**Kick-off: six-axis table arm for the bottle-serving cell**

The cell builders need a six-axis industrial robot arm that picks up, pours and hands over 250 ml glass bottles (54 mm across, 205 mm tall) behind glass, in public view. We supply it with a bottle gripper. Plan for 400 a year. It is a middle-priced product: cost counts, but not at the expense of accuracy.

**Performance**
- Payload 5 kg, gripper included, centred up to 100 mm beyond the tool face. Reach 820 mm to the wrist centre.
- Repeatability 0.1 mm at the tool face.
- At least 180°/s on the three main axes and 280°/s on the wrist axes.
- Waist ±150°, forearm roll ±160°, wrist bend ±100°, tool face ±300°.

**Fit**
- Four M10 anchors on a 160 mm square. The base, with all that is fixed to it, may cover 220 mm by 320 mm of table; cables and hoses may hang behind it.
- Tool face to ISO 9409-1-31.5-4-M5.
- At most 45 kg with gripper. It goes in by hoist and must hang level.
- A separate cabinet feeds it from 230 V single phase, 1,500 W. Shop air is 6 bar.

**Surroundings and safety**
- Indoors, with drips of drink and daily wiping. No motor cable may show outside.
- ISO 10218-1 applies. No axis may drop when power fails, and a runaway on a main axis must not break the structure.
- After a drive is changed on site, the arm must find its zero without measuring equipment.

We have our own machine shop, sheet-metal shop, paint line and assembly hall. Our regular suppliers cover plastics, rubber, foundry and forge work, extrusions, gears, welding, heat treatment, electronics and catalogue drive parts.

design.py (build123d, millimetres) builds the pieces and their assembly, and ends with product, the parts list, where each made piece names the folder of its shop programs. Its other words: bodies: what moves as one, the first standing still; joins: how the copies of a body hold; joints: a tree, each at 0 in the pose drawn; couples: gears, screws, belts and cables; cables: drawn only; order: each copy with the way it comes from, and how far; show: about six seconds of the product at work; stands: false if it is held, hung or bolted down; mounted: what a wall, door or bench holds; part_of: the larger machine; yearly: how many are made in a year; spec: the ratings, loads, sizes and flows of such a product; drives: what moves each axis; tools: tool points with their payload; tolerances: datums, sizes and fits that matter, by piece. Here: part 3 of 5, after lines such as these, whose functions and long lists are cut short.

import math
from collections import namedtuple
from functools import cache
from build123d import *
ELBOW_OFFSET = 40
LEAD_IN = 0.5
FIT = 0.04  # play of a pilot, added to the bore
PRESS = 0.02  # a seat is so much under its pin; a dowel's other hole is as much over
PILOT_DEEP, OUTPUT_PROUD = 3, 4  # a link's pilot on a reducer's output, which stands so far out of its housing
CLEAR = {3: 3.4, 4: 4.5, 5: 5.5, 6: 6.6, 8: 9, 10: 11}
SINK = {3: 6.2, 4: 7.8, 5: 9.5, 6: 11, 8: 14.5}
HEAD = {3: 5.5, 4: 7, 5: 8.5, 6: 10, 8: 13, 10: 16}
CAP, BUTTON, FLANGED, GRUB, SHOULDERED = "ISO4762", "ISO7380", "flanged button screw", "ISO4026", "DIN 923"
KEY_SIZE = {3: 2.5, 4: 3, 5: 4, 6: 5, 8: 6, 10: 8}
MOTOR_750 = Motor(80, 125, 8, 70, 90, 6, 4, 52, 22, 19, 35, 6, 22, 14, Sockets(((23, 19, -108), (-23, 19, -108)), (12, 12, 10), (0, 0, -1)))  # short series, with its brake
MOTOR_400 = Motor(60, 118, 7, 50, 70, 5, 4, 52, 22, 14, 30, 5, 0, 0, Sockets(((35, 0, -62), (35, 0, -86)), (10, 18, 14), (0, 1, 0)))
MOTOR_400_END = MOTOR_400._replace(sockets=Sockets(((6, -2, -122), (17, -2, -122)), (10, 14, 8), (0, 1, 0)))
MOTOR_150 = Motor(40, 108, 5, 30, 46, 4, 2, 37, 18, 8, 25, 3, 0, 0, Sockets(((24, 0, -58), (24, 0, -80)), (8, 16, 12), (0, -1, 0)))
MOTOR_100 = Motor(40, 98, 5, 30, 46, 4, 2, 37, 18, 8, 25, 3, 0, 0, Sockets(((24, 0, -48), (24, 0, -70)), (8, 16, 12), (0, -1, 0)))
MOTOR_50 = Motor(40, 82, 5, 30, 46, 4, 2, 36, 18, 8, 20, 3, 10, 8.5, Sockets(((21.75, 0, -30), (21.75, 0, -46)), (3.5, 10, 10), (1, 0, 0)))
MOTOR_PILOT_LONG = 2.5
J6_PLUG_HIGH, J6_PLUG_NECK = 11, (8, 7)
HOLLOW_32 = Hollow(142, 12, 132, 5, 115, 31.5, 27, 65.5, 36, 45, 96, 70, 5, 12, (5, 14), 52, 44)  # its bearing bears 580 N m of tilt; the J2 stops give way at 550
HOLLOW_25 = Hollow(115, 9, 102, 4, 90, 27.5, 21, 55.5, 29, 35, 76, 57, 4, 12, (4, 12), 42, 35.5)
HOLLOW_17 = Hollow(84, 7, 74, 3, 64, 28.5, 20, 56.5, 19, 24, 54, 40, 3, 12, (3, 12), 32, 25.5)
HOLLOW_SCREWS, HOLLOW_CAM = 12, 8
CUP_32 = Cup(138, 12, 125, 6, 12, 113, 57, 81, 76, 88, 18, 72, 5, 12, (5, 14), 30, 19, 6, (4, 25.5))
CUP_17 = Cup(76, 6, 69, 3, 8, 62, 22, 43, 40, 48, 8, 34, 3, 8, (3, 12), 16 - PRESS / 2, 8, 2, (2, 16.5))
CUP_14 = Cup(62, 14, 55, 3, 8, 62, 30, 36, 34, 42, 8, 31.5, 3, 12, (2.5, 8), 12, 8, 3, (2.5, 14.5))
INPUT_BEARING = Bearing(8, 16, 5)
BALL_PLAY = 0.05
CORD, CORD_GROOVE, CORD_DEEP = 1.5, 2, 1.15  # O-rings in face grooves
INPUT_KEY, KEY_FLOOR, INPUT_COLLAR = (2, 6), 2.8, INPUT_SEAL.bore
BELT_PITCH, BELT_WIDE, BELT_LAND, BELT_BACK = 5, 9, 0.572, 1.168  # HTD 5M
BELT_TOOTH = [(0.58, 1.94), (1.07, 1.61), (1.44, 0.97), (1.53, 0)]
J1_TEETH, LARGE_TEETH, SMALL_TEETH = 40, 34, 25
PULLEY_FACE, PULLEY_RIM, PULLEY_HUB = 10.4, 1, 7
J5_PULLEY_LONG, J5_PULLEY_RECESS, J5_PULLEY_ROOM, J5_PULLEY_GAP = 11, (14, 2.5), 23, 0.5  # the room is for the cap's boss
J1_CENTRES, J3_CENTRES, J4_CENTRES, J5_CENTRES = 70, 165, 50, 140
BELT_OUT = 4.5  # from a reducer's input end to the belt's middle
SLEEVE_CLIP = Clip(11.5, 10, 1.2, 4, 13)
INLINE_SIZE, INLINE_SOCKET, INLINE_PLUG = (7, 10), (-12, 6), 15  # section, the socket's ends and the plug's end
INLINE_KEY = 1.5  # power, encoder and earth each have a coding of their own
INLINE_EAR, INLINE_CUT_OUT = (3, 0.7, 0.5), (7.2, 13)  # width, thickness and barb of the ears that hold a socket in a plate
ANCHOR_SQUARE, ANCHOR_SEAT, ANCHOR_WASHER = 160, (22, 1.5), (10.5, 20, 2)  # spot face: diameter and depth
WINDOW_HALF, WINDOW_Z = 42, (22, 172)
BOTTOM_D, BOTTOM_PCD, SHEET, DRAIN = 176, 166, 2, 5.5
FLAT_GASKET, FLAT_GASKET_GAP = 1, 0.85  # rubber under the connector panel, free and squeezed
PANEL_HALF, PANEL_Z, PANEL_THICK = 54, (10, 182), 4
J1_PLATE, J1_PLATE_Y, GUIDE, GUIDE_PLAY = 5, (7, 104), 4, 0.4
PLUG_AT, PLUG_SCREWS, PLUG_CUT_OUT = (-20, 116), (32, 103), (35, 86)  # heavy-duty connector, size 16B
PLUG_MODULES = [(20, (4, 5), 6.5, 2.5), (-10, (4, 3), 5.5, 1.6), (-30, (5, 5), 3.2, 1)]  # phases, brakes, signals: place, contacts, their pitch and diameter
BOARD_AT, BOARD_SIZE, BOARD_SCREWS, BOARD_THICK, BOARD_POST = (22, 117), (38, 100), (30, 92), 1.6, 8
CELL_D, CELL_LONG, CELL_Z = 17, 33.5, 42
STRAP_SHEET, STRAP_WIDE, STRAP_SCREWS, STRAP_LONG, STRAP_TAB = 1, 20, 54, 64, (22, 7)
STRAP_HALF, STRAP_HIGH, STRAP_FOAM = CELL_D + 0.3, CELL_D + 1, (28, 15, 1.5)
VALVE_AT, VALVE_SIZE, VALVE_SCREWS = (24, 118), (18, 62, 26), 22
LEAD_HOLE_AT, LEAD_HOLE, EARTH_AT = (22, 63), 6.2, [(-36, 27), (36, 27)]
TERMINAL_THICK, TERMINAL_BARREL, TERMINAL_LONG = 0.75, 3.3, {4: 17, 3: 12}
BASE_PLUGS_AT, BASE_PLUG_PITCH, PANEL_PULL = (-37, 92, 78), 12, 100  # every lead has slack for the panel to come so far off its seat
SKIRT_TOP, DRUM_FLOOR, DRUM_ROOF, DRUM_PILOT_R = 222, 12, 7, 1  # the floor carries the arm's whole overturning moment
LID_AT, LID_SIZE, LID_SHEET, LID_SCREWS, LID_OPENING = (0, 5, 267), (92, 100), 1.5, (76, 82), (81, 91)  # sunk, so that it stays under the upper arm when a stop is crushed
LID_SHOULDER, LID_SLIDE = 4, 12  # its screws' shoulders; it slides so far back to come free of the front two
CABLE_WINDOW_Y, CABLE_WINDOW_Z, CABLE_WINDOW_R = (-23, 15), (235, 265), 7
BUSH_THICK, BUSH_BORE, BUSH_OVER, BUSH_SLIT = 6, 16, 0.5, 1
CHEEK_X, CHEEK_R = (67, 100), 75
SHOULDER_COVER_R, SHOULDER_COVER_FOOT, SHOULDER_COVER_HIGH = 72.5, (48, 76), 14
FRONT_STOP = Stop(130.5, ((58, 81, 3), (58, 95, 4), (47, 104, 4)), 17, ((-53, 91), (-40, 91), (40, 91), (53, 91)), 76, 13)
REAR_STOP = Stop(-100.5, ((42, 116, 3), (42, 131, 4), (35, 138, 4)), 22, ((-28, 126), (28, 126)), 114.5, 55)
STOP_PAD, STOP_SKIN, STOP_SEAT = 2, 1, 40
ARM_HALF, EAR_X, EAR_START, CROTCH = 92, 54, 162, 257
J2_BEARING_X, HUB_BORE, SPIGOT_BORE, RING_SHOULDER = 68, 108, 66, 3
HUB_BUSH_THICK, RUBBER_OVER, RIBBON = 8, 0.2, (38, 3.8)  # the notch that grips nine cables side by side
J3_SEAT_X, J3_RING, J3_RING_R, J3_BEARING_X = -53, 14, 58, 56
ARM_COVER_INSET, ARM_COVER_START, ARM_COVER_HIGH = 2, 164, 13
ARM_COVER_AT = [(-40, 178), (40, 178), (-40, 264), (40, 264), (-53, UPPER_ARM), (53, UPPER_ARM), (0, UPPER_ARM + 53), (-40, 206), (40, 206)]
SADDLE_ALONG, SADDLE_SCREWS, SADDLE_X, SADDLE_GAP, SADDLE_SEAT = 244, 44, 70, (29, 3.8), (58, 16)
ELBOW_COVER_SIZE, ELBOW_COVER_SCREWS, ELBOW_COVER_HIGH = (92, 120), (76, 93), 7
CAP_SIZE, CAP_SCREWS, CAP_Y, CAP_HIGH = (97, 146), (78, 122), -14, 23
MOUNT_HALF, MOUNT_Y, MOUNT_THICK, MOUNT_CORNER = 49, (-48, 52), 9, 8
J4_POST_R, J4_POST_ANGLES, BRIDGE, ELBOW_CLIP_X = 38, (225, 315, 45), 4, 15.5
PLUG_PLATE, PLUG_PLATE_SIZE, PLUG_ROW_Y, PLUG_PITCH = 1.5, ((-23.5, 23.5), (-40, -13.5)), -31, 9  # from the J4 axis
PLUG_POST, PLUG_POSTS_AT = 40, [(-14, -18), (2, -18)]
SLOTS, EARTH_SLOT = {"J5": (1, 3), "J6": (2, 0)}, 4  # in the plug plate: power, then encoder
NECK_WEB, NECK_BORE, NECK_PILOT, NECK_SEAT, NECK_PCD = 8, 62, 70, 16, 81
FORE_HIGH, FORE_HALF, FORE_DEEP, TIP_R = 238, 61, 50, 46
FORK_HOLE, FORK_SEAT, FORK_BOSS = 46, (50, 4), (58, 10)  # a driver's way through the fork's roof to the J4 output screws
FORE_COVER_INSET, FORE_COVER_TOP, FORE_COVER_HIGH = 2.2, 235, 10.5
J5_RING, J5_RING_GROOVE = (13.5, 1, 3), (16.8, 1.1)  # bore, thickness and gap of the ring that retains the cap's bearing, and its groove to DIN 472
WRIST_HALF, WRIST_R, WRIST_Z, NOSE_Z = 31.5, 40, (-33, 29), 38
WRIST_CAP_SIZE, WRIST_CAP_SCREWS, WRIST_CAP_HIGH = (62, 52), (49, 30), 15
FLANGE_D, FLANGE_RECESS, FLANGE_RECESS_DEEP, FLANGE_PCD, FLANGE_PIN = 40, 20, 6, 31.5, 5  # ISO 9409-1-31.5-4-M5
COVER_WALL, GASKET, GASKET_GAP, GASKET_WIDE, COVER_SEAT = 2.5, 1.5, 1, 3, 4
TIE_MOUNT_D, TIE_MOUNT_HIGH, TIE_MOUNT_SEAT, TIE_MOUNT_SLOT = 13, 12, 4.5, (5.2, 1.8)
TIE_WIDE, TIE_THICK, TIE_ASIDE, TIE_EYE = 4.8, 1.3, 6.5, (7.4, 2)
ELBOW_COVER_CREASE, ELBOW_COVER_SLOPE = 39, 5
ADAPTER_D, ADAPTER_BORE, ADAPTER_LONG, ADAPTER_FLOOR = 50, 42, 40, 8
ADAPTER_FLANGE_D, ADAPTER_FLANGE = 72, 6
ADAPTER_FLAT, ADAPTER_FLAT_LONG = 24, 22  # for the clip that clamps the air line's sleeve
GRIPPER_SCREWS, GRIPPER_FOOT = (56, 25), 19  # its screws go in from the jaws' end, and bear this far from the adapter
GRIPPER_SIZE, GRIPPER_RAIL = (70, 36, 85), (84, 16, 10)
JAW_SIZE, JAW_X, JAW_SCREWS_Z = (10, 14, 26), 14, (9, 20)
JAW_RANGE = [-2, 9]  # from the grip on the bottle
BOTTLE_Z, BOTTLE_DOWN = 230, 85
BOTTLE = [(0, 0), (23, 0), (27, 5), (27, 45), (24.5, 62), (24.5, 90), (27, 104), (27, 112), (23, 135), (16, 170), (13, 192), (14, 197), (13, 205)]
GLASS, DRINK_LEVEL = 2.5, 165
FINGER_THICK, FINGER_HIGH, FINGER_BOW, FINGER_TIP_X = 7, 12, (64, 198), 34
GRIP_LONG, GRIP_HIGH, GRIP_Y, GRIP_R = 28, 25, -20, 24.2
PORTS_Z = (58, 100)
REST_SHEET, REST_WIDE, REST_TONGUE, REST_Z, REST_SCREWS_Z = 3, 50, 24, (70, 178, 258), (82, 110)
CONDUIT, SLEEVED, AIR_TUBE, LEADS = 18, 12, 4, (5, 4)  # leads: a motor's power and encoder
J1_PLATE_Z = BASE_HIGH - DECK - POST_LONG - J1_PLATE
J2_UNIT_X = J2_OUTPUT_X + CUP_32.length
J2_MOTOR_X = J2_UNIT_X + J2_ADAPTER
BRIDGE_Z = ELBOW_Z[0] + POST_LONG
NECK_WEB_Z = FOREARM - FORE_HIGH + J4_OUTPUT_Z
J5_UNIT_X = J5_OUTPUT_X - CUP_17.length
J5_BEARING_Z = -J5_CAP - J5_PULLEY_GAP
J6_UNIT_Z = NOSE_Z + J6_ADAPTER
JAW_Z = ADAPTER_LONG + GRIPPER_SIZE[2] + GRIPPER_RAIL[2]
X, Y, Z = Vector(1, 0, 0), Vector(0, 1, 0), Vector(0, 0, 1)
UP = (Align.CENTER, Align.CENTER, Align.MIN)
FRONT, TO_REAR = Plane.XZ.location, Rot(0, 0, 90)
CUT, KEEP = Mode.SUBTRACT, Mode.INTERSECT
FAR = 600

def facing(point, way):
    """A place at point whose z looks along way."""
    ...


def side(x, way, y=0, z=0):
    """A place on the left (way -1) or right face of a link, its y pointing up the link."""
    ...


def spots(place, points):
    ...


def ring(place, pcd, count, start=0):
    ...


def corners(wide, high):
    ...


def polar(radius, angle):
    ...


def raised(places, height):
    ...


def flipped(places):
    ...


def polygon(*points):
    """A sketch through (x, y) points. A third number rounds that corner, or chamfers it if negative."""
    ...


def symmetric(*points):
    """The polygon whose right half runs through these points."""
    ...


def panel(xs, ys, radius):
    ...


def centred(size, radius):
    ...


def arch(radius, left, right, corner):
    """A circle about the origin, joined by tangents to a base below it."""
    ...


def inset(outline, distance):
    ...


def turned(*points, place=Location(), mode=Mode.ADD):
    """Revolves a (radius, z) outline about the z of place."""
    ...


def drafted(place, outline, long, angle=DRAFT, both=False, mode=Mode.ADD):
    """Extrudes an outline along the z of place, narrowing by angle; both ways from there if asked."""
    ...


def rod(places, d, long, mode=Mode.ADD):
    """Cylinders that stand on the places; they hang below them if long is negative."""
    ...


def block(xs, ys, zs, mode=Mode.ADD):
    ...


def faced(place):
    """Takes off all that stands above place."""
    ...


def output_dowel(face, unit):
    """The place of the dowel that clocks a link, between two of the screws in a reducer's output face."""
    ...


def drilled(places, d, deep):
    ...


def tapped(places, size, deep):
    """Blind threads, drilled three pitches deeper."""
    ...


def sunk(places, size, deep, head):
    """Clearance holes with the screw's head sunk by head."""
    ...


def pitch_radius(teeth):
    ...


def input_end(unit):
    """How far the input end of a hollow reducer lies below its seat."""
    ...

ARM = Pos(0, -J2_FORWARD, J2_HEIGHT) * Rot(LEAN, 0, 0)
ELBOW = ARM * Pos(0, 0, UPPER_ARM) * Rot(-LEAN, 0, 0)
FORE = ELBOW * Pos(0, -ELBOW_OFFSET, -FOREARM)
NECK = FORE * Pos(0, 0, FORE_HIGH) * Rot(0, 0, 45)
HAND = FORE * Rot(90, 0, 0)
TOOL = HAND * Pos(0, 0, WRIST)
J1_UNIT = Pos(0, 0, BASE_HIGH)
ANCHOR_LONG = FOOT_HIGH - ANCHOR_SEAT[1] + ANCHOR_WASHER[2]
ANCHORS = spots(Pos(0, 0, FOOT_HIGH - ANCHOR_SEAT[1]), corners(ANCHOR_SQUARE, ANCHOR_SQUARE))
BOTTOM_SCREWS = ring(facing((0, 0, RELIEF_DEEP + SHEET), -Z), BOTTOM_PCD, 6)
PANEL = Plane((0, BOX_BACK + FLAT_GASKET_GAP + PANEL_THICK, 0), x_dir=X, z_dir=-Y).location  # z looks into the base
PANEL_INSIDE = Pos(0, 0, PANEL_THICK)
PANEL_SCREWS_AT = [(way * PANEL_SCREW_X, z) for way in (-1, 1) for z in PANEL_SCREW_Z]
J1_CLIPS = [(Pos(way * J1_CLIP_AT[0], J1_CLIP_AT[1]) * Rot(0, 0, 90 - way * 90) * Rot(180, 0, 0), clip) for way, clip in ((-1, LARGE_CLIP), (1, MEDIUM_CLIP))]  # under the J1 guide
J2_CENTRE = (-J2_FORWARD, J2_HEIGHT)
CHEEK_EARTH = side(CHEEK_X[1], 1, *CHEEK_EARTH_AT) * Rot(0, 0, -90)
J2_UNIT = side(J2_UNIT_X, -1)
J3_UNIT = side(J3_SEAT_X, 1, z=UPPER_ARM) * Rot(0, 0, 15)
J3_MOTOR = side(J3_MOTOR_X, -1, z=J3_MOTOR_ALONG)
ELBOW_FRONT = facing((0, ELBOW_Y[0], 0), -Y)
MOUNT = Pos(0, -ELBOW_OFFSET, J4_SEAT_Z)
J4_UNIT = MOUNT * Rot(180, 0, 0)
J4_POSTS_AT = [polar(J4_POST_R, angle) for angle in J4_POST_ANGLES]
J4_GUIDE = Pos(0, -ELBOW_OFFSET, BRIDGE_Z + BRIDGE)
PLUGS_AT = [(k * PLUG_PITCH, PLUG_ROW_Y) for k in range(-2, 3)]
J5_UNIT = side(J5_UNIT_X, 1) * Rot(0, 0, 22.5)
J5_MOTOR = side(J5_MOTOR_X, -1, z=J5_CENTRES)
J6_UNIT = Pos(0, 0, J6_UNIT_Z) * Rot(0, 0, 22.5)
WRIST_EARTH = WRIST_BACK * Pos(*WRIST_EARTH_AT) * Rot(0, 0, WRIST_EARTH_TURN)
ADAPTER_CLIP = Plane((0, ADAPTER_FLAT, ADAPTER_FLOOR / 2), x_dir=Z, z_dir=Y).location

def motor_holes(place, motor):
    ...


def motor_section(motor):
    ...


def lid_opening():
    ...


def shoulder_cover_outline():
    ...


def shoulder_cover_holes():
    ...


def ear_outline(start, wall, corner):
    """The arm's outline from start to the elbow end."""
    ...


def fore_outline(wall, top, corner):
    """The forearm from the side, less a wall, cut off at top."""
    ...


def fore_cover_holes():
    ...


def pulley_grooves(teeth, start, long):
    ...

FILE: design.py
def make_lid_gasket():
    with BuildPart() as gasket:
        extrude(centred(LID_SIZE, 3), GASKET)
        extrude(lid_opening(), GASKET, mode=CUT)
        drilled(spots(Pos(0, 0, GASKET), corners(*LID_SCREWS)), CLEAR[LID_SHOULDER], GASKET)
    return gasket.part


def panel_threads():
    """Where the board's posts, the cells' strap and the valve are screwed to the connector panel."""
    return [spots(Pos(*BOARD_AT, PANEL_THICK), corners(*BOARD_SCREWS)), spots(Pos(0, CELL_Z, PANEL_THICK), [(-STRAP_SCREWS / 2, 0), (STRAP_SCREWS / 2, 0)]),
            spots(Pos(*VALVE_AT, PANEL_THICK), [(0, -VALVE_SCREWS / 2), (0, VALVE_SCREWS / 2)])]


def make_connector_panel():
    with BuildPart() as plate:
        extrude(panel((-PANEL_HALF, PANEL_HALF), PANEL_Z, 5), PANEL_THICK)
        extrude(Pos(*PLUG_AT) * centred(PLUG_CUT_OUT, 2), PANEL_THICK, mode=CUT)
        drilled(spots(PANEL_INSIDE, PANEL_SCREWS_AT), CLEAR[4], PANEL_THICK)
        drilled(spots(PANEL_INSIDE * Pos(*PLUG_AT), corners(*PLUG_SCREWS)) + spots(PANEL_INSIDE, EARTH_AT), 4, PANEL_THICK)
        drilled([place for group in panel_threads() for place in group], 3, PANEL_THICK)
        drilled([PANEL_INSIDE * Pos(*LEAD_HOLE_AT)], LEAD_HOLE, PANEL_THICK)
    return plate.part


def make_panel_gasket():
    with BuildPart() as gasket:
        extrude(panel((-PANEL_HALF, PANEL_HALF), PANEL_Z, 5), FLAT_GASKET)
        extrude(panel((-WINDOW_HALF, WINDOW_HALF), WINDOW_Z, 3), FLAT_GASKET, mode=CUT)
        drilled(spots(Pos(0, 0, FLAT_GASKET), PANEL_SCREWS_AT), CLEAR[4], FLAT_GASKET)
    return gasket.part


def make_cell_strap():
    """A hat section over both encoder cells, with a tab at each of their ends."""
    t, half, high, end, tab = STRAP_SHEET, STRAP_HALF, STRAP_HIGH, STRAP_LONG / 2, CELL_LONG / 2 + 0.25
    with BuildPart() as strap:
        extrude(Plane.XZ * symmetric((half, high, t), (half, 0, 2 * t), (end, 0), (end, t), (half + t, t, t), (half + t, high + t, 2 * t)), STRAP_WIDE / 2, both=True)
        extrude(Plane.YZ * symmetric((tab, high, t), (tab, high - STRAP_TAB[1]), (tab + t, high - STRAP_TAB[1]), (tab + t, high + t, 2 * t)), STRAP_TAB[0] / 2, both=True)
        drilled(spots(Pos(0, 0, t), [(-STRAP_SCREWS / 2, 0), (STRAP_SCREWS / 2, 0)]), CLEAR[3], t)
    return strap.part


def make_encoder_board():
    """Gathers the six encoders and feeds them from the backup cells."""
    with BuildPart() as board:
        extrude(centred(BOARD_SIZE, 2), BOARD_THICK)
        drilled(spots(Pos(0, 0, BOARD_THICK), corners(*BOARD_SCREWS)), 3.2, BOARD_THICK)
    return board.part

def make_harness_bush():
    """Slit to go over the harness, and squeezed into the drum's window, where it grips it."""
    wide, high = (b - a + 2 * BUSH_OVER for a, b in (CABLE_WINDOW_Y, CABLE_WINDOW_Z))
    with BuildPart() as bush:
        extrude(centred((wide, high), CABLE_WINDOW_R + BUSH_OVER), BUSH_THICK)
        rod([Location()], BUSH_BORE, BUSH_THICK, CUT)
        block((0, wide), (-BUSH_SLIT / 2, BUSH_SLIT / 2), (0, BUSH_THICK), CUT)
    return bush.part


def make_hub_bush():
    """Slit to go over the harness, and squeezed into the hub's bore, where it presses the cables on to the J2 motor's flat."""
    with BuildPart() as bush:
        rod([Location()], HUB_BORE + 2 * RUBBER_OVER, HUB_BUSH_THICK)
        extrude(motor_section(MOTOR_750), HUB_BUSH_THICK, mode=CUT)
        extrude(panel((-RIBBON[0] / 2, RIBBON[0] / 2), (0, MOTOR_750.side / 2 + RIBBON[1]), 1.5), HUB_BUSH_THICK, mode=CUT)
        block((-BUSH_SLIT / 2, BUSH_SLIT / 2), (0, -FAR), (0, HUB_BUSH_THICK), CUT)
    return bush.part


def stop_pad(stop):
    """The rubber face of a J2 stop; the block's screws go in through it."""
    with BuildPart() as pad:
        extrude(symmetric(*stop.half), STOP_PAD)
        drilled(spots(Pos(0, 0, STOP_PAD), stop.holes), SINK[3], STOP_PAD)
    return pad.part


def make_stop_pad():
    return stop_pad(FRONT_STOP)


def make_rear_pad():
    return stop_pad(REAR_STOP)


# ================================================================ moulded covers; z = 0 is the casting's face
Cover = namedtuple("Cover", "outline high bevel holes screw crease")


@cache
def covers():
    return {
        "shoulder": Cover(shoulder_cover_outline(), SHOULDER_COVER_HIGH, 9, shoulder_cover_holes(), 4, 0),
        "arm": Cover(ear_outline(ARM_COVER_START, ARM_COVER_INSET, 16), ARM_COVER_HIGH, 8.5, ARM_COVER_AT, 4, 0),
        "forearm": Cover(fore_outline(FORE_COVER_INSET, FORE_COVER_TOP, 24), FORE_COVER_HIGH, 6, fore_cover_holes(), 3, 0),
        "elbow": Cover(centred(ELBOW_COVER_SIZE, 9), ELBOW_COVER_HIGH, 2, corners(*ELBOW_COVER_SCREWS), 4, ELBOW_COVER_CREASE),
        "cap": Cover(centred(CAP_SIZE, 20), CAP_HIGH, 15, corners(*CAP_SCREWS), 4, 0),
        "wrist": Cover(centred(WRIST_CAP_SIZE, 9), WRIST_CAP_HIGH, 4, corners(*WRIST_CAP_SCREWS), 3, 0),
    }


def cover_body(cover, wall=0):
    """The cover as one solid; with a wall, the room under it."""
    bevel = cover.bevel - 0.6 * wall
    with BuildPart() as body:
        drafted(Pos(0, 0, GASKET_GAP), inset(cover.outline, wall) if wall else cover.outline, cover.high - GASKET_GAP - wall, 2)
        if bevel > 1:
            chamfer(body.faces().sort_by(Axis.Z)[-1].edges(), bevel)
            fillet([e for e in body.edges() if e.bounding_box().min.Z > GASKET_GAP + 0.1 and e.bounding_box().size.Z < 0.01], min(cover.bevel, 5) - wall / 2)
        if cover.crease:
            faced(Pos(0, cover.crease, cover.high - wall) * Rot(-ELBOW_COVER_SLOPE, 0, 0))
    return body.part


def cover_wells(cover):
    """The wells and holes of a cover's screws."""
    well = SINK[cover.screw] / 2
    with BuildPart() as wells:
        with Locations(*spots(Pos(0, 0, COVER_SEAT), cover.holes)):
            Cone(well, well + cover.high / 57, cover.high, align=UP)
        with Locations(*spots(Location(), cover.holes)):
            Cone(CLEAR[cover.screw] / 2, CLEAR[cover.screw] / 2 + COVER_SEAT / 57, COVER_SEAT, align=UP)
    return wells.part


def moulded_cover(name):
    """A shell whose screw bosses stand on the metal, so that the rim squeezes its gasket by a set amount."""
    cover = covers()[name]
    boss = SINK[cover.screw] / 2 + 2
    with BuildPart() as room:
        add(cover_body(cover, COVER_WALL))
        with Locations(*spots(Pos(0, 0, GASKET_GAP), cover.holes)):
            Cone(boss, boss + cover.high / 57, cover.high, align=UP, mode=CUT)
    with BuildPart() as shell:
        add(cover_body(cover))
        add(room.part, mode=CUT)
        rod(spots(Location(), cover.holes), SINK[cover.screw] - 0.3, GASKET_GAP)
        add(cover_wells(cover), mode=CUT)
    return shell.part


def foam_gasket(name):
    """It lies under a cover's rim, outside the screw bosses."""
    outline = covers()[name].outline
    with BuildPart() as gasket:
        extrude(inset(outline, 0.1), GASKET)
        extrude(inset(outline, 0.1 + GASKET_WIDE), GASKET, mode=CUT)
    return gasket.part


def make_shoulder_cover():
    return moulded_cover("shoulder")


def make_arm_cover():
    return moulded_cover("arm")


def make_forearm_cover():
    return moulded_cover("forearm")


def make_elbow_cover():
    return moulded_cover("elbow")


def make_elbow_cap():
    return moulded_cover("cap")


def make_wrist_cap():
    return moulded_cover("wrist")


def make_shoulder_gasket():
    return foam_gasket("shoulder")


def make_arm_gasket():
    return foam_gasket("arm")


def make_forearm_gasket():
    return foam_gasket("forearm")


def make_elbow_gasket():
    return foam_gasket("elbow")


def make_cap_gasket():
    return foam_gasket("cap")


def make_wrist_gasket():
    return foam_gasket("wrist")


# ================================================================ gripper
def adapter_flat():
    return ADAPTER_CLIP * panel((-ADAPTER_FLOOR - 4, ADAPTER_FLAT_LONG), (-14, 14), 6.2)


def make_gripper_adapter():
    """Its foot mates with ISO 9409-1-31.5-4-M5."""
    spigot, neck, floor = FLANGE_RECESS / 2 - FIT / 2, ADAPTER_LONG - ADAPTER_FLANGE, Pos(0, 0, ADAPTER_FLOOR)
    with BuildPart() as adapter:
        turned((6, -4), (spigot, -4, -LEAD_IN), (spigot, 0), (ADAPTER_D / 2, 0, -1), (ADAPTER_D / 2, neck), (ADAPTER_FLANGE_D / 2, neck, -LEAD_IN), (ADAPTER_FLANGE_D / 2, ADAPTER_LONG, -LEAD_IN),
               (ADAPTER_BORE / 2, ADAPTER_LONG, -LEAD_IN), (ADAPTER_BORE / 2, ADAPTER_FLOOR), (6, ADAPTER_FLOOR))
        drilled(ring(floor, FLANGE_PCD, 4, 45), CLEAR[5], ADAPTER_FLOOR)
        drilled(ring(floor, FLANGE_PCD, 1), FLANGE_PIN - PRESS, ADAPTER_FLOOR)
        drilled(spots(Pos(0, 0, ADAPTER_LONG), corners(*GRIPPER_SCREWS)), 4, ADAPTER_FLANGE)
        extrude(adapter_flat(), 2, mode=CUT)
        tapped([ADAPTER_CLIP], SLEEVE_CLIP.screw, 7.5)
    return adapter.part


def make_finger():
    """It lies flat: x runs out from the gripper's middle and y toward the bottle."""
    root, (bow, knee), t = JAW_X + JAW_SIZE[0] / 2, FINGER_BOW, FINGER_THICK
    start, bend, tip = JAW_Z + 4, JAW_Z + JAW_SIZE[2] + 5, (BOTTLE_Z - GRIP_LONG / 2, BOTTLE_Z + GRIP_LONG / 2)
    with BuildPart() as finger:
        extrude(polygon((root, start), (root + t, start, 2), (root + t, bend - 4, 6), (bow + 6, knee, 8), (FINGER_TIP_X + t, tip[0] + 2, 6), (FINGER_TIP_X + t, tip[1], 3), (FINGER_TIP_X, tip[1]),
                        (FINGER_TIP_X, tip[0] - 2.5, 3), (bow - 6, knee, 3), (root, bend, 6)), FINGER_HIGH)
        drilled([facing((root + t, JAW_Z + z, FINGER_HIGH / 2), X) for z in JAW_SCREWS_Z], CLEAR[4], t)
    return finger.part


def make_grip_pad():
    """The origin lies on the bottle's axis."""
    with BuildPart() as pad:
        extrude(panel((GRIP_R - 6, FINGER_TIP_X), (-GRIP_LONG / 2, GRIP_LONG / 2), 1), GRIP_HIGH)
        rod([Location()], 2 * GRIP_R, GRIP_HIGH, CUT)
    return pad.part


def rest_outline(stretch=0):
    """The bottle rest from above; stretch: how much longer it is in the flat."""
    start, step, end = REST_Z[0], REST_Z[1] + stretch, REST_Z[2] + stretch
    return symmetric((REST_WIDE / 2, start, 4), (REST_WIDE / 2, step + 14), (REST_TONGUE / 2, step + 30), (REST_TONGUE / 2, end, 4))


def make_bottle_rest():
    """A stepped strip from under the gripper to under the bottle."""
    t, top, low, (start, step, end) = REST_SHEET, -GRIPPER_SIZE[1] / 2, -BOTTLE_DOWN, REST_Z
    with BuildPart() as rest:
        extrude(Plane.YZ * polygon((top, start), (top, step + t, 2 * t), (low, step + t, t), (low, end), (low - t, end), (low - t, step, 2 * t), (top - t, step, t), (top - t, start)), REST_WIDE / 2, both=True)
        extrude(Plane.XZ * rest_outline(), FAR, mode=KEEP)
        drilled([facing((0, top, z), Y) for z in REST_SCREWS_Z], CLEAR[4], t)
    return rest.part


# ================================================================ bought drives
def socket_mouths(motor):
    """Where the power and the encoder cable leave a motor, and which way."""
    places, size, way = motor.sockets
    return [(Vector(place) + Vector(*[w * s / 2 for w, s in zip(way, size)]), Vector(way)) for place in places]


def plug_thread(motor):
    """Between the sockets of the J6 motor: the screw that holds their plug down."""
    return facing((motor.side / 2, 0, sum(z for _, _, z in motor.sockets.at) / 2), X)


@cache
def make_motor(motor):
    """An AC servo with brake and encoder, its face on z = 0."""
    body = motor.length - motor.cap_long
    with BuildPart() as case:
        extrude(motor_section(motor), -body)
        drilled(ring(Pos(0, 0, -motor.flange), motor.pcd, 4, 45), HEAD[motor.screw] + 2, body)
        drilled(motor_holes(Location(), motor), CLEAR[motor.screw], motor.flange)
        rod([Location()], motor.pilot, MOTOR_PILOT_LONG)
        turned((0, -body), (motor.cap / 2, -body), (motor.cap / 2, -motor.length, -3), (0, -motor.length))
        with Locations(*motor.sockets.at):
            Box(*motor.sockets.size)
        if motor == MOTOR_50:
            drilled([plug_thread(motor)], 3, 6)
        drilled([Pos(0, 0, MOTOR_PILOT_LONG)], (motor.collar or motor.shaft) + 0.2, 12.7)
    return case.part


@cache
def make_motor_shaft(motor):
    """With its key toward +x; a direct drive's has a collar for the lip seal and a thread in its end."""
    with BuildPart() as shaft:
        turned((0, -10), (motor.shaft / 2, -10), (motor.shaft / 2, motor.shaft_long, -LEAD_IN), (0, motor.shaft_long))
        start = max(motor.collar_long, 0.4 * motor.shaft_long) + 1
        block((motor.shaft / 2 - 0.6 * motor.key, motor.shaft / 2 + 0.4 * motor.key), (-motor.key / 2, motor.key / 2), (start, motor.shaft_long - 1))
        if motor.collar:
            rod([Pos(0, 0, -10)], motor.collar, motor.collar_long + 10)
            drilled([Pos(0, 0, motor.shaft_long)], end_screw(motor), 3 * end_screw(motor))
    return shaft.part


def end_screw(motor):
    return 5 if motor.shaft > 10 else 3


def keyed_bore(shaft, key, start, end):
    rod([Pos(0, 0, start)], shaft, end - start, CUT)
    block((0, shaft / 2 + 0.4 * key + 0.1), (-key / 2, key / 2), (start, end), CUT)


def output_holes(face, unit):
    drilled(ring(face, unit.out_pcd, unit.out_screws), unit.out_screw, 2 * unit.out_screw)
    drilled(output_dowel(face, unit), unit.dowel[0] + PRESS, unit.dowel[1] / 2 + 1)


@cache
def make_hollow_housing(unit):
    """The flange's seat is z = 0; the output looks up."""
    body, room, bore, top = unit.body / 2, unit.out_d / 2 + 0.45, unit.shaft / 2 + 0.45, unit.out - OUTPUT_PROUD
    with BuildPart() as case:
        turned((bore, -unit.depth), (body, -unit.depth, -0.8), (body, 0), (unit.od / 2, 0), (unit.od / 2, unit.flange), (body, unit.flange), (body, top, -0.8), (room, top), (room, 2), (bore, 2))
        rod([Pos(0, 0, 0.2)], unit.in_d + 0.9, -HOLLOW_CAM - 0.4, CUT)
        drilled(ring(Pos(0, 0, unit.flange), unit.pcd, HOLLOW_SCREWS), unit.screw + 0.5, unit.flange)
    return case.part


@cache
def make_hollow_output(unit):
    bore, edge = unit.shaft / 2 + 0.45, DRUM_PILOT_R if unit == HOLLOW_32 else 0.3
    with BuildPart() as disc:
        turned((bore, 2.3), (unit.out_d / 2, 2.3), (unit.out_d / 2, unit.out, -edge), (bore, unit.out))
        output_holes(Pos(0, 0, unit.out), unit)
    return disc.part


@cache
def make_hollow_input(unit):
    low, bore = -input_end(unit), unit.bore / 2
    with BuildPart() as shaft:
        turned((bore, low), (unit.in_d / 2, low, -0.3), (unit.in_d / 2, -unit.depth - 0.4), (unit.shaft / 2, -unit.depth - 0.4), (unit.shaft / 2, unit.out + 1, -LEAD_IN), (bore, unit.out + 1))
        turned((bore, -HOLLOW_CAM), (unit.in_d / 2, -HOLLOW_CAM), (unit.in_d / 2, 0), (bore, 0))  # the wave generator's cam
        drilled(ring(facing((0, 0, low), -Z), unit.in_pcd, 6), 3, 4.5)
    return shaft.part


@cache
def make_cup_housing(unit):
    """Circular spline and the outer ring of the crossed roller bearing; the input face is z = 0."""
    teeth, room, ring_z, top = unit.teeth_d / 2 + 0.1, unit.out_d / 2 + 0.4, unit.length - unit.out_long - 0.4, unit.length - OUTPUT_PROUD
    flange = [(unit.od / 2, unit.flange), (unit.body / 2, unit.flange)] if unit.od > unit.body else []
    spline = 2 + 0.16 * unit.teeth_d
    with BuildPart() as case:
        turned((unit.pilot / 2, 0), (unit.od / 2, 0, -LEAD_IN), *flange, (unit.body / 2, top, -0.8), (room, top), (room, ring_z), (teeth + 1, ring_z), (teeth + 1, spline), (teeth, spline), (teeth, 2), (unit.pilot / 2, 2))
        drilled(ring(Pos(0, 0, unit.flange), unit.pcd, unit.screws), CLEAR[unit.screw], unit.flange)
        if not flange:
            rod(ring(Pos(0, 0, unit.flange), unit.pcd, unit.screws), HEAD[unit.screw] + 0.4, unit.length, CUT)
    return case.part


@cache
def make_cup_output(unit):
    """The flexspline cup on the bearing's inner ring."""
    cup, low = unit.teeth_d / 2 - 0.1, unit.length - unit.out_long
    with BuildPart() as output:
        turned((cup - 0.6, 2.3), (cup, 2.3), (cup, low), (unit.out_d / 2, low), (unit.out_d / 2, unit.length, -0.3), (unit.bore / 2, unit.length), (unit.bore / 2, low), (cup - 0.6, low))
        output_holes(Pos(0, 0, unit.length), unit)
    return output.part


@cache
def make_wave_generator(unit):
    """The cam in its thin ball bearing; its few tenths of ovality are not drawn"""
    (low, high), cam = unit.hub, unit.teeth_d / 2 - 0.9
    top = low + 0.13 * unit.teeth_d
    with BuildPart() as generator:
        turned((0, low), (unit.shaft / 2 + 5, low), (unit.shaft / 2 + 5, low + 0.5), (cam, low + 0.5), (cam, top), (0.9 * cam, top), (0.9 * cam, top - 1), (0.8 * cam, top - 1), (0.8 * cam, top),
               (unit.shaft / 2 + 3.5, top), (unit.shaft / 2 + 3.5, high - 3), (unit.shaft / 2 + 0.65 * unit.key, high), (0, high))
        keyed_bore(unit.shaft, unit.key, low, high)
    return generator.part


@cache
def make_motor_pulley(teeth, motor):
    """A flanged HTD 5M pulley; the hub's end is z = 0."""
    tip, hub, top = pitch_radius(teeth) - BELT_LAND, motor.shaft / 2 + 7.5, PULLEY_HUB + 2 * PULLEY_RIM + PULLEY_FACE
    rim, low = tip + 1.7, PULLEY_HUB + PULLEY_RIM
    with BuildPart() as pulley:
        turned((0, 0), (hub, 0), (hub, PULLEY_HUB), (rim, PULLEY_HUB), (rim, low), (tip, low), (tip, top - PULLEY_RIM), (rim, top - PULLEY_RIM), (rim, top), (0, top))
        pulley_grooves(teeth, low, PULLEY_FACE)
        keyed_bore(motor.shaft, motor.key, 0, top)
        rod([facing((0, 0, PULLEY_HUB / 2), Y)], 4, hub, CUT)
    return pulley.part


@cache
def make_belt(teeth, centres):
    """Endless, round two like pulleys at the origin and at x = centres."""
    radius, turn = pitch_radius(teeth), teeth * BELT_PITCH / 2

    def on_loop(along, out):
        lap, along = divmod(along, centres + turn)
        angle = 90 - math.degrees(max(along - centres, 0) / radius)
        x, y = polar(radius + out, angle)
        x += min(along, centres)
        return (centres - x, -y) if lap % 2 else (x, y)

    tooth = [(-u, deep) for u, deep in reversed(BELT_TOOTH)] + BELT_TOOTH
    count = round(2 * (centres + turn) / BELT_PITCH)
    with BuildPart() as belt:
        with BuildSketch(Plane.XY.offset(-BELT_WIDE / 2)):
            with Locations((centres / 2, 0)):
                SlotCenterToCenter(centres, 2 * (radius + BELT_BACK))
            Polygon(*[on_loop((k + 0.5) * BELT_PITCH + u, -BELT_LAND - deep) for k in range(count) for u, deep in tooth], align=None, mode=CUT)
        extrude(amount=BELT_WIDE)
    return belt.part


def ball_track(bearing, play=0):
    """The ring that a bearing's balls sweep."""
    with Locations((0, 0, bearing.wide / 2)):
        Torus((bearing.od + bearing.bore) / 4, (bearing.od - bearing.bore) / 7.5 + play, mode=CUT if play else Mode.ADD)


@cache
def make_inner_ring(bearing):
    with BuildPart() as race:
        bore, outside = bearing.bore / 2, bearing.bore / 2 + (bearing.od - bearing.bore) / 6
        turned((bore, 0, -0.3), (outside, 0), (outside, bearing.wide), (bore, bearing.wide, -0.3))
        ball_track(bearing, BALL_PLAY)
    return race.part


@cache
def make_outer_ring(bearing):
    """With its balls and seals as one"""
    with BuildPart() as race:
        seal, ring_r, outside = bearing.bore / 2 + (bearing.od - bearing.bore) / 6 + 0.1, bearing.od / 2 - (bearing.od - bearing.bore) / 7, bearing.od / 2
        turned((seal, 0.3), (ring_r, 0.3), (ring_r, 0), (outside, 0, -0.3), (outside, bearing.wide, -0.3), (ring_r, bearing.wide), (ring_r, bearing.wide - 0.3), (seal, bearing.wide - 0.3))
        ball_track(bearing)
    return race.part


def make_lip_seal(seal):
    bore, outside, wide, t = seal.bore / 2, seal.od / 2 + 0.05, seal.wide, min((seal.od - seal.bore) / 8, 1)
    with BuildPart() as lip:
        turned((outside, 0), (outside, wide, -0.3), (outside - t, wide), (outside - t, t), (bore + 1.6 * t, t), (bore + 1.4 * t, 0.8 * wide), (bore, 0.7 * wide), (bore + 0.7 * t, 0))
    return lip.part


def make_o_ring(bore):
    with BuildPart() as o_ring:
        Torus((bore + CORD) / 2, CORD / 2)
    return o_ring.part


# ================================================================ standard parts
@cache
def hexagon(flats):
    with BuildSketch() as outline:
        RegularPolygon(flats / 2, 6, major_radius=False)
    return outline.sketch


@cache
def make_screw(kind, size, long):
    """An ISO4762 cap screw, an ISO7380 button screw, the same with a flange, or an ISO4026 set screw."""
    r, tip = size / 2, -min(0.12 * size, 0.6)
    with BuildPart() as screw:
        if kind == "ISO4762":
            turned((0, -long), (r, -long, tip), (r, 0), (HEAD[size] / 2, 0), (HEAD[size] / 2, size, -0.1 * size), (0, size))
            extrude(Pos(0, 0, size) * hexagon(KEY_SIZE[size]), -0.55 * size, mode=CUT)
        elif kind != "ISO4026":
            turned((0, -long), (r, -long, tip), (r, 0), (0.95 * size, 0), (0.95 * size, 0.08 * size), (0.87 * size, 0.22 * size), (0.38 * size, 0.55 * size), (0, 0.55 * size))
            if kind == FLANGED:
                rod([Location()], 2.35 * size, 0.2 * size)
            extrude(Pos(0, 0, 0.55 * size) * hexagon(size / 2 + 0.5), -0.35 * size, mode=CUT)
        else:
            turned((0, -long), (r, -long, tip), (r, 0), (0, 0))
            extrude(hexagon(size / 2), -0.39 * long, mode=CUT)
    return screw.part


def make_lid_screw():
    """DIN 923; its shoulder sets the squeeze of the lid's gasket."""
    shoulder, end = -LID_SHEET - GASKET_GAP, -SCREWS["Lid screw"].long
    with BuildPart() as screw:
        turned((0, end), (1.5, end, -0.36), (1.5, shoulder), (LID_SHOULDER / 2, shoulder), (LID_SHOULDER / 2, 0), (3.5, 0, -0.3), (3.5, 1.8, 0.5), (0, 1.8))
        block((-4, 4), (-0.4, 0.4), (0.9, 1.8), CUT)
    return screw.part


@cache
def make_pin(d, long):
    with BuildPart() as pin:
        turned((0, 0), (d / 2, 0, -0.1 * d), (d / 2, long, -0.1 * d), (0, long))
    return pin.part


@cache
def make_washer(bore, outside, thick):
    with BuildPart() as washer:
        turned((bore / 2, 0), (outside / 2, 0), (outside / 2, thick), (bore / 2, thick))
    return washer.part


@cache
def make_post(size, flats, long, stud):
    """A male-female hexagon stand-off, its shoulder on z = 0."""
    with BuildPart() as post:
        extrude(hexagon(flats), long)
        rod([Location()], size, -stud)
        drilled([Pos(0, 0, long)], size, min(2.4 * size, long - 1))
    return post.part


def make_retaining_ring():
    """As it sits in its groove. It has no lugs, so that it clears the pulley's nose."""
    bore, thick, gap = J5_RING
    inner, outer = bore / 2, J5_RING_GROOVE[0] / 2
    with BuildPart() as clip:
        turned((inner, 0), (outer, 0), (outer, thick), (inner, thick))
        block((0, outer), (-gap / 2, gap / 2), (0, thick), CUT)
    return clip.part


def make_key():
    with BuildPart() as key:
        with BuildSketch():
            SlotOverall(INPUT_KEY[1], INPUT_KEY[0], rotation=90)
        extrude(amount=INPUT_KEY[0])
    return key.part


# ================================================================ bought fittings
def make_connector():
    """A 16B bulkhead housing with its three modules and two locking levers."""
    with BuildPart() as housing:
        extrude(centred((43, 113), 4), 4)
        extrude(centred((38, 91), 4), 29)
        extrude(Pos(0, 0, 29) * centred((33, 86), 2), -14, mode=CUT)
        extrude(centred((PLUG_CUT_OUT[0] - 1, PLUG_CUT_OUT[1] - 2), 2), -18)
        for y, contacts, pitch, d in PLUG_MODULES:
            with Locations(Pos(0, y, 15)):
                with GridLocations(pitch, pitch, *contacts):
                    Cylinder(d / 2, 9, align=UP)
        for way in (-1, 1):
            extrude(Plane.YZ * polygon((way * 24, 12, 3), (way * 34, 10, 3), (way * 47, 38), (way * 42, 42), (way * 28, 36, 3)), 20.5, both=True)
        block((-19, 19), (-40, 40), (29, 50), CUT)
        block((-16.5, 16.5), (-43, 43), (24, 29), CUT)
        drilled(spots(Pos(0, 0, 4), corners(*PLUG_SCREWS)), CLEAR[4], 4)
    return housing.part


def make_cell():
    with BuildPart() as cell:
        turned((0, 0), (CELL_D / 2, 0, 1), (CELL_D / 2, CELL_LONG, 1), (0, CELL_LONG))
    return cell.part


def make_cell_foam():
    with BuildPart() as foam:
        extrude(centred(STRAP_FOAM, 1), -STRAP_FOAM[2])
    return foam.part


def make_ring_terminal(size):
    """Its wire leaves toward +y."""
    neck = size + 3
    with BuildPart() as terminal:
        rod([Location()], 2 * size, TERMINAL_THICK)
        block((-1.4, 1.4), (0, neck + 1), (0, TERMINAL_THICK))
        rod([facing((0, neck, TERMINAL_BARREL / 2), Y)], TERMINAL_BARREL + 0.6, TERMINAL_LONG[size] - neck)
        rod([Location()], size + 0.3, TERMINAL_THICK, CUT)
    return terminal.part


def make_j6_plug():
    """One hood over both sockets of the J6 motor, screwed to its case."""
    (high, wide, long), apart = MOTOR_50.sockets.size, abs(MOTOR_50.sockets.at[0][2] - MOTOR_50.sockets.at[1][2])
    with BuildPart() as plug:
        extrude(Pos(0, 0, high) * centred((wide, apart + long), 2), J6_PLUG_HIGH - high)
        extrude(centred((wide, apart - long - 0.4), 1), high)
        rod(spots(Pos(0, 0, J6_PLUG_HIGH), [(0, -apart / 2), (0, apart / 2)]), *J6_PLUG_NECK)
        drilled([Pos(0, 0, J6_PLUG_HIGH)], CLEAR[3], J6_PLUG_HIGH)
    return plug.part


@cache
def make_inline_socket(coding, ears):
    """Its plug comes from +z. With ears it snaps into a plate, whose top is z = 0.."""
    (wide, deep), (low, high), (ear, thick, barb) = INLINE_SIZE, INLINE_SOCKET, INLINE_EAR
    out, under = INLINE_CUT_OUT[1] / 2 - 0.1, -PLUG_PLATE - 0.1
    with BuildPart() as socket:
        extrude(Pos(0, 0, low) * centred(INLINE_SIZE, 1), high - low)
        if ears:
            extrude(centred((wide, 2 * out + 2), 1), 1)
            arm = polygon((deep / 2, low + 1), (out, low + 3), (out + barb, under), (out, under), (out, -0.3), (out - thick, -0.3), (out - thick, low + 3), (deep / 2, low + 3))
            for angle in (0, 180):
                extrude(Rot(0, 0, angle) * (Plane.YZ * arm), ear / 2, both=True)
        extrude(Pos(0, 0, high) * plug_nose(coding, 0.1), -high, mode=CUT)
    return socket.part


def plug_nose(coding, play=0):
    """The key is one cut corner for power, the other for an encoder and a notch for the earth, so that no plug enters a socket of another kind."""
    x, y = (size / 2 - 1 + play for size in INLINE_SIZE)
    ends = {"power": [(x, y, -INLINE_KEY), (-x, y)], "encoder": [(x, y), (-x, y, -INLINE_KEY)], "earth": [(x, y), (INLINE_KEY, y), (0, y - INLINE_KEY), (-INLINE_KEY, y), (-x, y)]}
    return polygon((-x, -y), (x, -y), *ends[coding])


@cache
def make_inline_plug(coding):
    """With its latch toward -y."""
    mouth, half = INLINE_SOCKET[1], INLINE_SIZE[1] / 2
    with BuildPart() as plug:
        extrude(Pos(0, 0, mouth) * centred(INLINE_SIZE, 1), INLINE_PLUG - mouth)
        extrude(Pos(0, 0, mouth) * plug_nose(coding), 0.5 - mouth)
        block((-1.5, 1.5), (-half - 1.2, -half - 0.3), (2, INLINE_PLUG - 1))
        block((-1.5, 1.5), (-half - 1.2, -half), (mouth + 2, mouth + 4))
    return plug.part


def make_crush_block(stop):
    """Honeycomb between two bonded skins; its screws bear on the lower skin. Its cells are not drawn"""
    with BuildPart() as crusher:
        extrude(symmetric(*stop.half), stop.high)
        sunk(spots(Pos(0, 0, stop.high), stop.holes), 3, stop.high, stop.high - STOP_SKIN)
    return crusher.part


def make_fork_plug():
    """Its rim lies on z = 0."""
    radius, rim = FORK_HOLE / 2 + RUBBER_OVER, FORK_SEAT[0] / 2 - 0.3
    with BuildPart() as plug:
        turned((0, 1.5), (rim, 1.5, 0.5), (rim, 0), (radius, 0), (radius, -5, -1), (radius - 3, -5), (radius - 3, -0.5), (0, -0.5))
    return plug.part


def make_motor_tie():
    """Drawn tight round the J2 motor's tail and its two leads, behind their plugs."""
    with BuildSketch() as held:
        with BuildLine() as rounds:
            CenterArc((0, 0), MOTOR_750.cap / 2, 0, 360)
            for (x, y, _), d in zip(MOTOR_750.sockets.at, LEADS):
                CenterArc((x, y), d / 2, 0, 360)
        make_hull(rounds.edges())
    with BuildPart() as tie:
        extrude(inset(held.sketch, -TIE_THICK) - held.sketch, TIE_WIDE / 2, both=True)
        block((-3.5, 3.5), (-MOTOR_750.cap / 2 - 0.5, -MOTOR_750.cap / 2 - 6), (-3.5, 3.5))
    return tie.part


def make_grommet():
    with BuildPart() as grommet:
        bore, hole, rim = 1.5, LEAD_HOLE / 2, LEAD_HOLE / 2 + 0.8
        turned((bore, -1.5), (rim, -1.5, 0.5), (rim, 0), (hole, 0), (hole, PANEL_THICK), (rim, PANEL_THICK), (rim, PANEL_THICK + 1.5, 0.5), (bore, PANEL_THICK + 1.5))
    return grommet.part


def valve_ports():
    return spots(Pos(0, 0, VALVE_SIZE[2]), [(0, -21), (0, 0), (0, 21)])


def make_valve():
    """A 5/2 solenoid valve with three push-in ports."""
    with BuildPart() as valve:
        extrude(centred(VALVE_SIZE, 2), VALVE_SIZE[2])
        extrude(Pos(0, VALVE_SIZE[1] / 2 + 6, 2) * centred((VALVE_SIZE[0] - 3, 14), 2), VALVE_SIZE[2] - 6)
        rod(valve_ports(), 9, 10)
        drilled(raised(valve_ports(), 10), AIR_TUBE, 8)
        drilled(spots(Pos(0, 0, VALVE_SIZE[2]), [(0, -VALVE_SCREWS / 2), (0, VALVE_SCREWS / 2)]), CLEAR[3], VALVE_SIZE[2])
    return valve.part


def make_conduit_tie(stem, high, bore):
    """A cable tie with a screw eye, closed round the conduit, which runs along y."""
    eye, arm = TIE_EYE
    loop = arch(bore / 2 + TIE_THICK, (-eye / 2, stem - arm - high), (eye / 2, stem - arm - high), 2)
    with BuildPart() as tie:
        rod([Location()], eye, stem)
        block((-eye / 4, eye / 4), (0, TIE_ASIDE), (stem - arm, stem))
        extrude(Pos(0, TIE_ASIDE, high) * FRONT * (loop - inset(loop, TIE_THICK)), TIE_WIDE / 2, both=True)
        drilled([Pos(0, 0, stem)], CLEAR[4], stem)
    return tie.part


def make_tie_mount():
    """Its stem stands in a screw well of the elbow's cover; a tie goes through the slot over the screw's head."""
    rim, (wide, high), slot = ELBOW_COVER_HIGH - COVER_SEAT + 0.2, TIE_MOUNT_SLOT, TIE_MOUNT_SEAT + 4.2
    with BuildPart() as mount:
        turned((CLEAR[4] / 2, 0), (3.7, 0), (3.7, rim), (TIE_MOUNT_D / 2, rim), (TIE_MOUNT_D / 2, TIE_MOUNT_HIGH, 1), (3.7, TIE_MOUNT_HIGH), (3.7, TIE_MOUNT_SEAT), (CLEAR[4] / 2, TIE_MOUNT_SEAT))
        block((-TIE_MOUNT_D, TIE_MOUNT_D), (-wide / 2, wide / 2), (slot, slot + high), CUT)
    return mount.part


def make_saddle():
    """Presses the harness flat on a rib of the support ear."""
    half, gap, high = SADDLE_SCREWS / 2, SADDLE_GAP[0] / 2, SADDLE_GAP[1]
    with BuildPart() as saddle:
        extrude(Plane.XZ * symmetric((gap, high), (gap, 0), (half + 5, 0), (half + 5, 2), (half - 4.5, 2), (half - 4.5, high + 3, 1.5)), 5, both=True)
        drilled(spots(Pos(0, 0, 2), [(-half, 0), (half, 0)]), CLEAR[4], 2)
    return saddle.part


def clip_loop(clip):
    return Vector(clip.reach, 0, clip.bore / 2 + clip.thick)


def make_p_clip(clip):
    """Drawn closed: its screw stands on the origin, its loop lies toward +x, and the cables run along y."""
    loop, legs = facing(clip_loop(clip) - Y * clip.wide / 2, Y), 2 * clip.thick
    with BuildPart() as band:
        rod([Location()], clip.wide, legs)
        block((0, clip.reach), (-clip.wide / 2, clip.wide / 2), (0, legs))
        rod([loop], clip.bore + legs, clip.wide)
        rod([loop], clip.bore, clip.wide, CUT)
        drilled([Pos(0, 0, legs)], CLEAR[clip.screw], legs)
    return band.part


def gripper_threads():
    """Its M4 holes for the bottle rest, and its M5 air ports."""
    half = GRIPPER_SIZE[1] / 2
    return [facing((0, -half, z), -Y) for z in REST_SCREWS_Z], [facing((-8, half, z), Y) for z in PORTS_Z]


def make_gripper():
    """A pneumatic parallel gripper with a guide rail, in the tool's frame."""
    fixings, ports = gripper_threads()
    with BuildPart() as body:
        extrude(Pos(0, 0, ADAPTER_LONG) * centred(GRIPPER_SIZE, 3), GRIPPER_SIZE[2])
        rod([Pos(0, 0, ADAPTER_LONG)], ADAPTER_BORE - FIT, -2)
        extrude(Pos(0, 0, JAW_Z) * centred(GRIPPER_RAIL, 1), -GRIPPER_RAIL[2])
        block((-JAW_X - JAW_RANGE[1] - 7, JAW_X + JAW_RANGE[1] + 7), (-4.05, 4.05), (JAW_Z - 6.05, JAW_Z), CUT)
        for way in (-1, 1):
            block((way * GRIPPER_SIZE[0] / 2, way * (GRIPPER_SIZE[0] / 2 - 2)), (-2, 2), (ADAPTER_LONG + 14, JAW_Z - GRIPPER_RAIL[2]), CUT)  # switch grooves
        sunk(spots(Pos(0, 0, ADAPTER_LONG + GRIPPER_SIZE[2]), corners(*GRIPPER_SCREWS)), 4, GRIPPER_SIZE[2], GRIPPER_SIZE[2] - GRIPPER_FOOT)
        drilled(fixings, 4, 9)
        drilled(ports, 5, 6)
    return body.part


def jaw_threads():
    return [facing((JAW_X + JAW_SIZE[0] / 2, 0, JAW_Z + z), X) for z in JAW_SCREWS_Z]


def make_jaw():
    with BuildPart() as jaw:
        extrude(Pos(JAW_X, 0, JAW_Z + 0.1) * centred(JAW_SIZE, 1), JAW_SIZE[2])
        block((JAW_X - 7, JAW_X + 7), (-4, 4), (JAW_Z - 6, JAW_Z + 3))
        drilled(jaw_threads(), 4, JAW_SIZE[0])
    return jaw.part


def make_air_elbow():
    """A push-in elbow; its tube leaves toward +y."""
    with BuildPart() as elbow:
        rod([Location()], 5, -4)
        extrude(hexagon(8), 5)
        rod([Location()], 8, 15)
        rod([facing((0, 0, 11), Y)], 9, 15)
        drilled([facing((0, 15, 11), Y)], AIR_TUBE, 9)
    return elbow.part


def bottle_outline(wall):
    return [(max(r - wall, 0), max(z, wall + z / 3), *[30] * (20 < z < 180)) for r, z in BOTTLE] + [(0, BOTTLE[-1][1])]


def make_bottle():
    """A 250 ml glass bottle, the work."""
    with BuildPart() as bottle:
        turned(*bottle_outline(0))
        turned(*bottle_outline(GLASS), mode=CUT)
    return bottle.part


def make_drink():
    with BuildPart() as drink:
        turned(*bottle_outline(GLASS + 0.1))
        faced(Pos(0, 0, DRINK_LEVEL))
    return drink.part


# ================================================================ where the drives sit
Belted = namedtuple("Belted", "teeth centres motor case shaft pulley belt wheel")
Direct = namedtuple("Direct", "unit motor case shaft generator end")


def belt_drive(origin, toward, away, teeth, centres, motor, case):
    """origin: the belt's middle on the reducer's axis. Gives the places of motor shaft, motor pulley, belt and reducer pulley, all in mesh."""
    belt, mesh = Plane(origin, x_dir=toward, z_dir=away).location, Rot(0, 0, 90 + 180 / teeth)
    middle = belt * Pos(centres, 0) * mesh * Rot(0 if Plane(case).z_dir.dot(away) > 0 else 180, 0, 0)
    shaft = middle * Pos(0, 0, -(middle.position - case.position).length)
    return Belted(teeth, centres, motor, case, shaft, middle * Pos(0, 0, -PULLEY_HUB - PULLEY_RIM - PULLEY_FACE / 2), belt, belt * Pos(0, 0, -BELT_OUT) * mesh)


def direct_drive(unit, place, motor, case):
    return Direct(unit, motor, case, case, place, place * Pos(0, 0, unit.hub[1]))


def at(frame, x=0, y=0, z=0):
    return (frame * Pos(x, y, z)).position


def input_place(drive, unit):
    return drive.wheel * Rot(180, 0, 0) * Pos(0, 0, input_end(unit))

J1 = belt_drive(at(J1_UNIT, z=-input_end(HOLLOW_32) - BELT_OUT), Y, -Z, J1_TEETH, J1_CENTRES, MOTOR_400, Pos(0, J1_CENTRES, J1_PLATE_Z))
J2 = direct_drive(CUP_32, ARM * J2_UNIT, MOTOR_750, ARM * side(J2_MOTOR_X, -1))
J3 = belt_drive(at(ARM * J3_UNIT, z=-input_end(HOLLOW_25) - BELT_OUT), -Plane(ARM).z_dir, -X, LARGE_TEETH, J3_CENTRES, MOTOR_400_END, ARM * J3_MOTOR * Rot(0, 0, 180))
J4 = belt_drive(at(ELBOW * J4_UNIT, z=-input_end(HOLLOW_17) - BELT_OUT), Y, Z, SMALL_TEETH, J4_CENTRES, MOTOR_150,
                ELBOW * Pos(0, J4_CENTRES - ELBOW_OFFSET, BRIDGE_Z + BRIDGE) * Rot(180, 0, 90))
J5 = belt_drive(at(FORE, x=J5_UNIT_X + J5_BEARING_Z - J5_PULLEY_LONG / 2), Z, -X, SMALL_TEETH, J5_CENTRES, MOTOR_100, FORE * J5_MOTOR * Rot(0, 0, 180))
J6 = direct_drive(CUP_14, HAND * J6_UNIT, MOTOR_50, HAND * Pos(0, 0, NOSE_Z))
J5_PULLEY = J5.wheel * Pos(0, 0, BELT_OUT - J5_PULLEY_LONG / 2)
J5_SHAFT = J5_PULLEY * Rot(180, 0, 0) * Pos(0, 0, -J5_BEARING_Z)
J5_ENDS = [J5_PULLEY * Pos(0, 0, J5_PULLEY_LONG - J5_PULLEY_RECESS[1]), J5_SHAFT * Pos(0, 0, CUP_17.hub[1] + INPUT_BEARING.wide)]
J5_BEARINGS = [J5_SHAFT * Pos(0, 0, J5_BEARING_Z), J5_SHAFT * Pos(0, 0, CUP_17.hub[1])]
J2_BEARING, J3_BEARING, J5_BEARING = ARM * side(J2_BEARING_X, 1), ELBOW * side(J3_BEARING_X, 1), FORE * side(WRIST_HALF, -1)
J2_OUTPUT, J3_OUTPUT = side(J2_UNIT_X, -1, *J2_CENTRE), ELBOW * side(J3_SEAT_X, 1) * Rot(0, 0, 15)
J5_OUTPUT, J6_OUTPUT = HAND * J5_UNIT, HAND * Pos(0, 0, J6_UNIT_Z) * Rot(0, 0, 15)
NECK_WEB_AT = NECK * Pos(0, 0, NECK_WEB_Z - NECK_WEB) * Rot(180, 0, 0)
J4_POSTS = spots(ELBOW * MOUNT * Pos(0, 0, MOUNT_THICK), J4_POSTS_AT)
LARGE_WASHER, SMALL_WASHER, EARTH_WASHER, WRIST_WASHER = (5.5, 25, 2), (3.2, 10, 1), (4.3, 8, 0.5), (3.2, 6, 0.4)

# ---------------------------------------------------------------- where covers and fittings sit; pairs of covers are left, then right
SHOULDER_COVERS = [side(way * CHEEK_X[1], way, *J2_CENTRE) for way in (-1, 1)]
ARM_COVERS = [ARM * side(way * ARM_HALF, way) for way in (-1, 1)]
FORE_COVERS = [FORE * side(way * FORE_HALF, way) for way in (-1, 1)]
ARM_TIE_SEAT = ARM_COVERS[1] * Pos(*ARM_COVER_AT[3], COVER_SEAT)
J1_GUIDE = Pos(0, 0, J1_PLATE_Z - GUIDE)
BASE_CLIPS = [J1_GUIDE * place for place, _ in J1_CLIPS]
ELBOW_CLIP = ELBOW * J4_GUIDE * Pos(ELBOW_CLIP_X, 0, GUIDE)
PLUG_POSTS = spots(ELBOW * J4_GUIDE * Pos(0, 0, GUIDE), PLUG_POSTS_AT)
PLUG_SHELF = ELBOW * J4_GUIDE * Pos(0, 0, GUIDE + PLUG_POST)
ELBOW_PLUGS = spots(PLUG_SHELF * Pos(0, 0, PLUG_PLATE), PLUGS_AT)
POWER_PLUGS, ENCODER_PLUGS = ([ELBOW_PLUGS[slot] for slot in kind] for kind in zip(*SLOTS.values()))
BASE_PLUGS = [facing(Vector(BASE_PLUGS_AT) + k * BASE_PLUG_PITCH * Z, -Y) for k in range(5)]  # they hang in the power leads, and come out with the panel
J6_PLUG = J6.case * plug_thread(J6.motor)
EARTHS = spots(PANEL * PANEL_INSIDE, EARTH_AT) + [CHEEK_EARTH]
TERMINALS, WRIST_TERMINAL = raised(EARTHS, EARTH_WASHER[2]), HAND * WRIST_EARTH * Pos(0, 0, WRIST_WASHER[2])
TIE_MOUNTS = spots(ELBOW * ELBOW_FRONT * Pos(0, 0, COVER_SEAT), corners(*ELBOW_COVER_SCREWS)[2:])
CONNECTOR, VALVE = (PANEL * Pos(*point) * Rot(180, 0, 0) for point in (PLUG_AT, VALVE_AT))
BOARD, STRAP = PANEL * Pos(*BOARD_AT, PANEL_THICK + BOARD_POST), PANEL * Pos(0, CELL_Z, PANEL_THICK)
CELLS = [STRAP * facing((way * CELL_D / 2, -CELL_LONG / 2, CELL_D / 2), Y) for way in (-1, 1)]
SIDES = [TOOL, TOOL * Rot(0, 0, 180)]
FINGERS = [half * Pos(0, FINGER_HIGH / 2) * Rot(90, 0, 0) for half in SIDES]
BOTTLE_AXIS = TOOL * Pos(0, 0, BOTTLE_Z) * Rot(-90, 0, 0)
GRIPS = [BOTTLE_AXIS * Pos(0, 0, GRIP_Y) * Rot(0, 0, angle) for angle in (0, 180)]
AIR_ELBOWS = [TOOL * port * Rot(0, 0, angle) for port, angle in zip(gripper_threads()[1], (-80, -25))]


# ================================================================ screws and pins, by what they hold
# Screws through the ABS covers go in dry, M4 at 0.45 N m and M3 at 0.2 N m, since thread locker cracks ABS.
# All other threads are locked with medium thread locker, which is not drawn
Screws = namedtuple("Screws", "kind size long body places")
Pins = namedtuple("Pins", "d long body tight_in places")


def motor_screws(case, motor):
    return flipped(motor_holes(case * Pos(0, 0, -motor.flange), motor))


def flange_screws(place, unit, count):
    return ring(place * Pos(0, 0, unit.flange), unit.pcd, count)


def pulley_screws(drive, unit, web):
    return ring(drive.wheel * Pos(0, 0, web), unit.in_pcd, 6)


def set_screw(drive):
    return [drive.pulley * facing((0, drive.motor.shaft / 2 + 6, PULLEY_HUB / 2), Y)]


def output_pin(face, unit, body, link):
    return Pins(*unit.dowel, body, link, raised(output_dowel(face, unit), -unit.dowel[1] / 2))


def cover_screws(faces, holes):
    return [place for face in faces for place in spots(face * Pos(0, 0, COVER_SEAT), holes)]


SCREWS = {
    "Anchor screw": Screws(CAP, 10, ANCHOR_LONG, "base", raised(ANCHORS, ANCHOR_WASHER[2])),  # M10 x 30, drawn down to the table's face
    "Bottom screw": Screws(BUTTON, 4, 8, "base", raised(BOTTOM_SCREWS, SHEET)),
    "Panel screw": Screws(BUTTON, 4, 12, "base", flipped(spots(PANEL, PANEL_SCREWS_AT))),
    "Connector screw": Screws(CAP, 4, 8, "base", spots(CONNECTOR * Pos(0, 0, 4), corners(*PLUG_SCREWS))),
    "Earth screw": Screws(BUTTON, 4, 5, "base", raised(TERMINALS[:2], TERMINAL_THICK)),
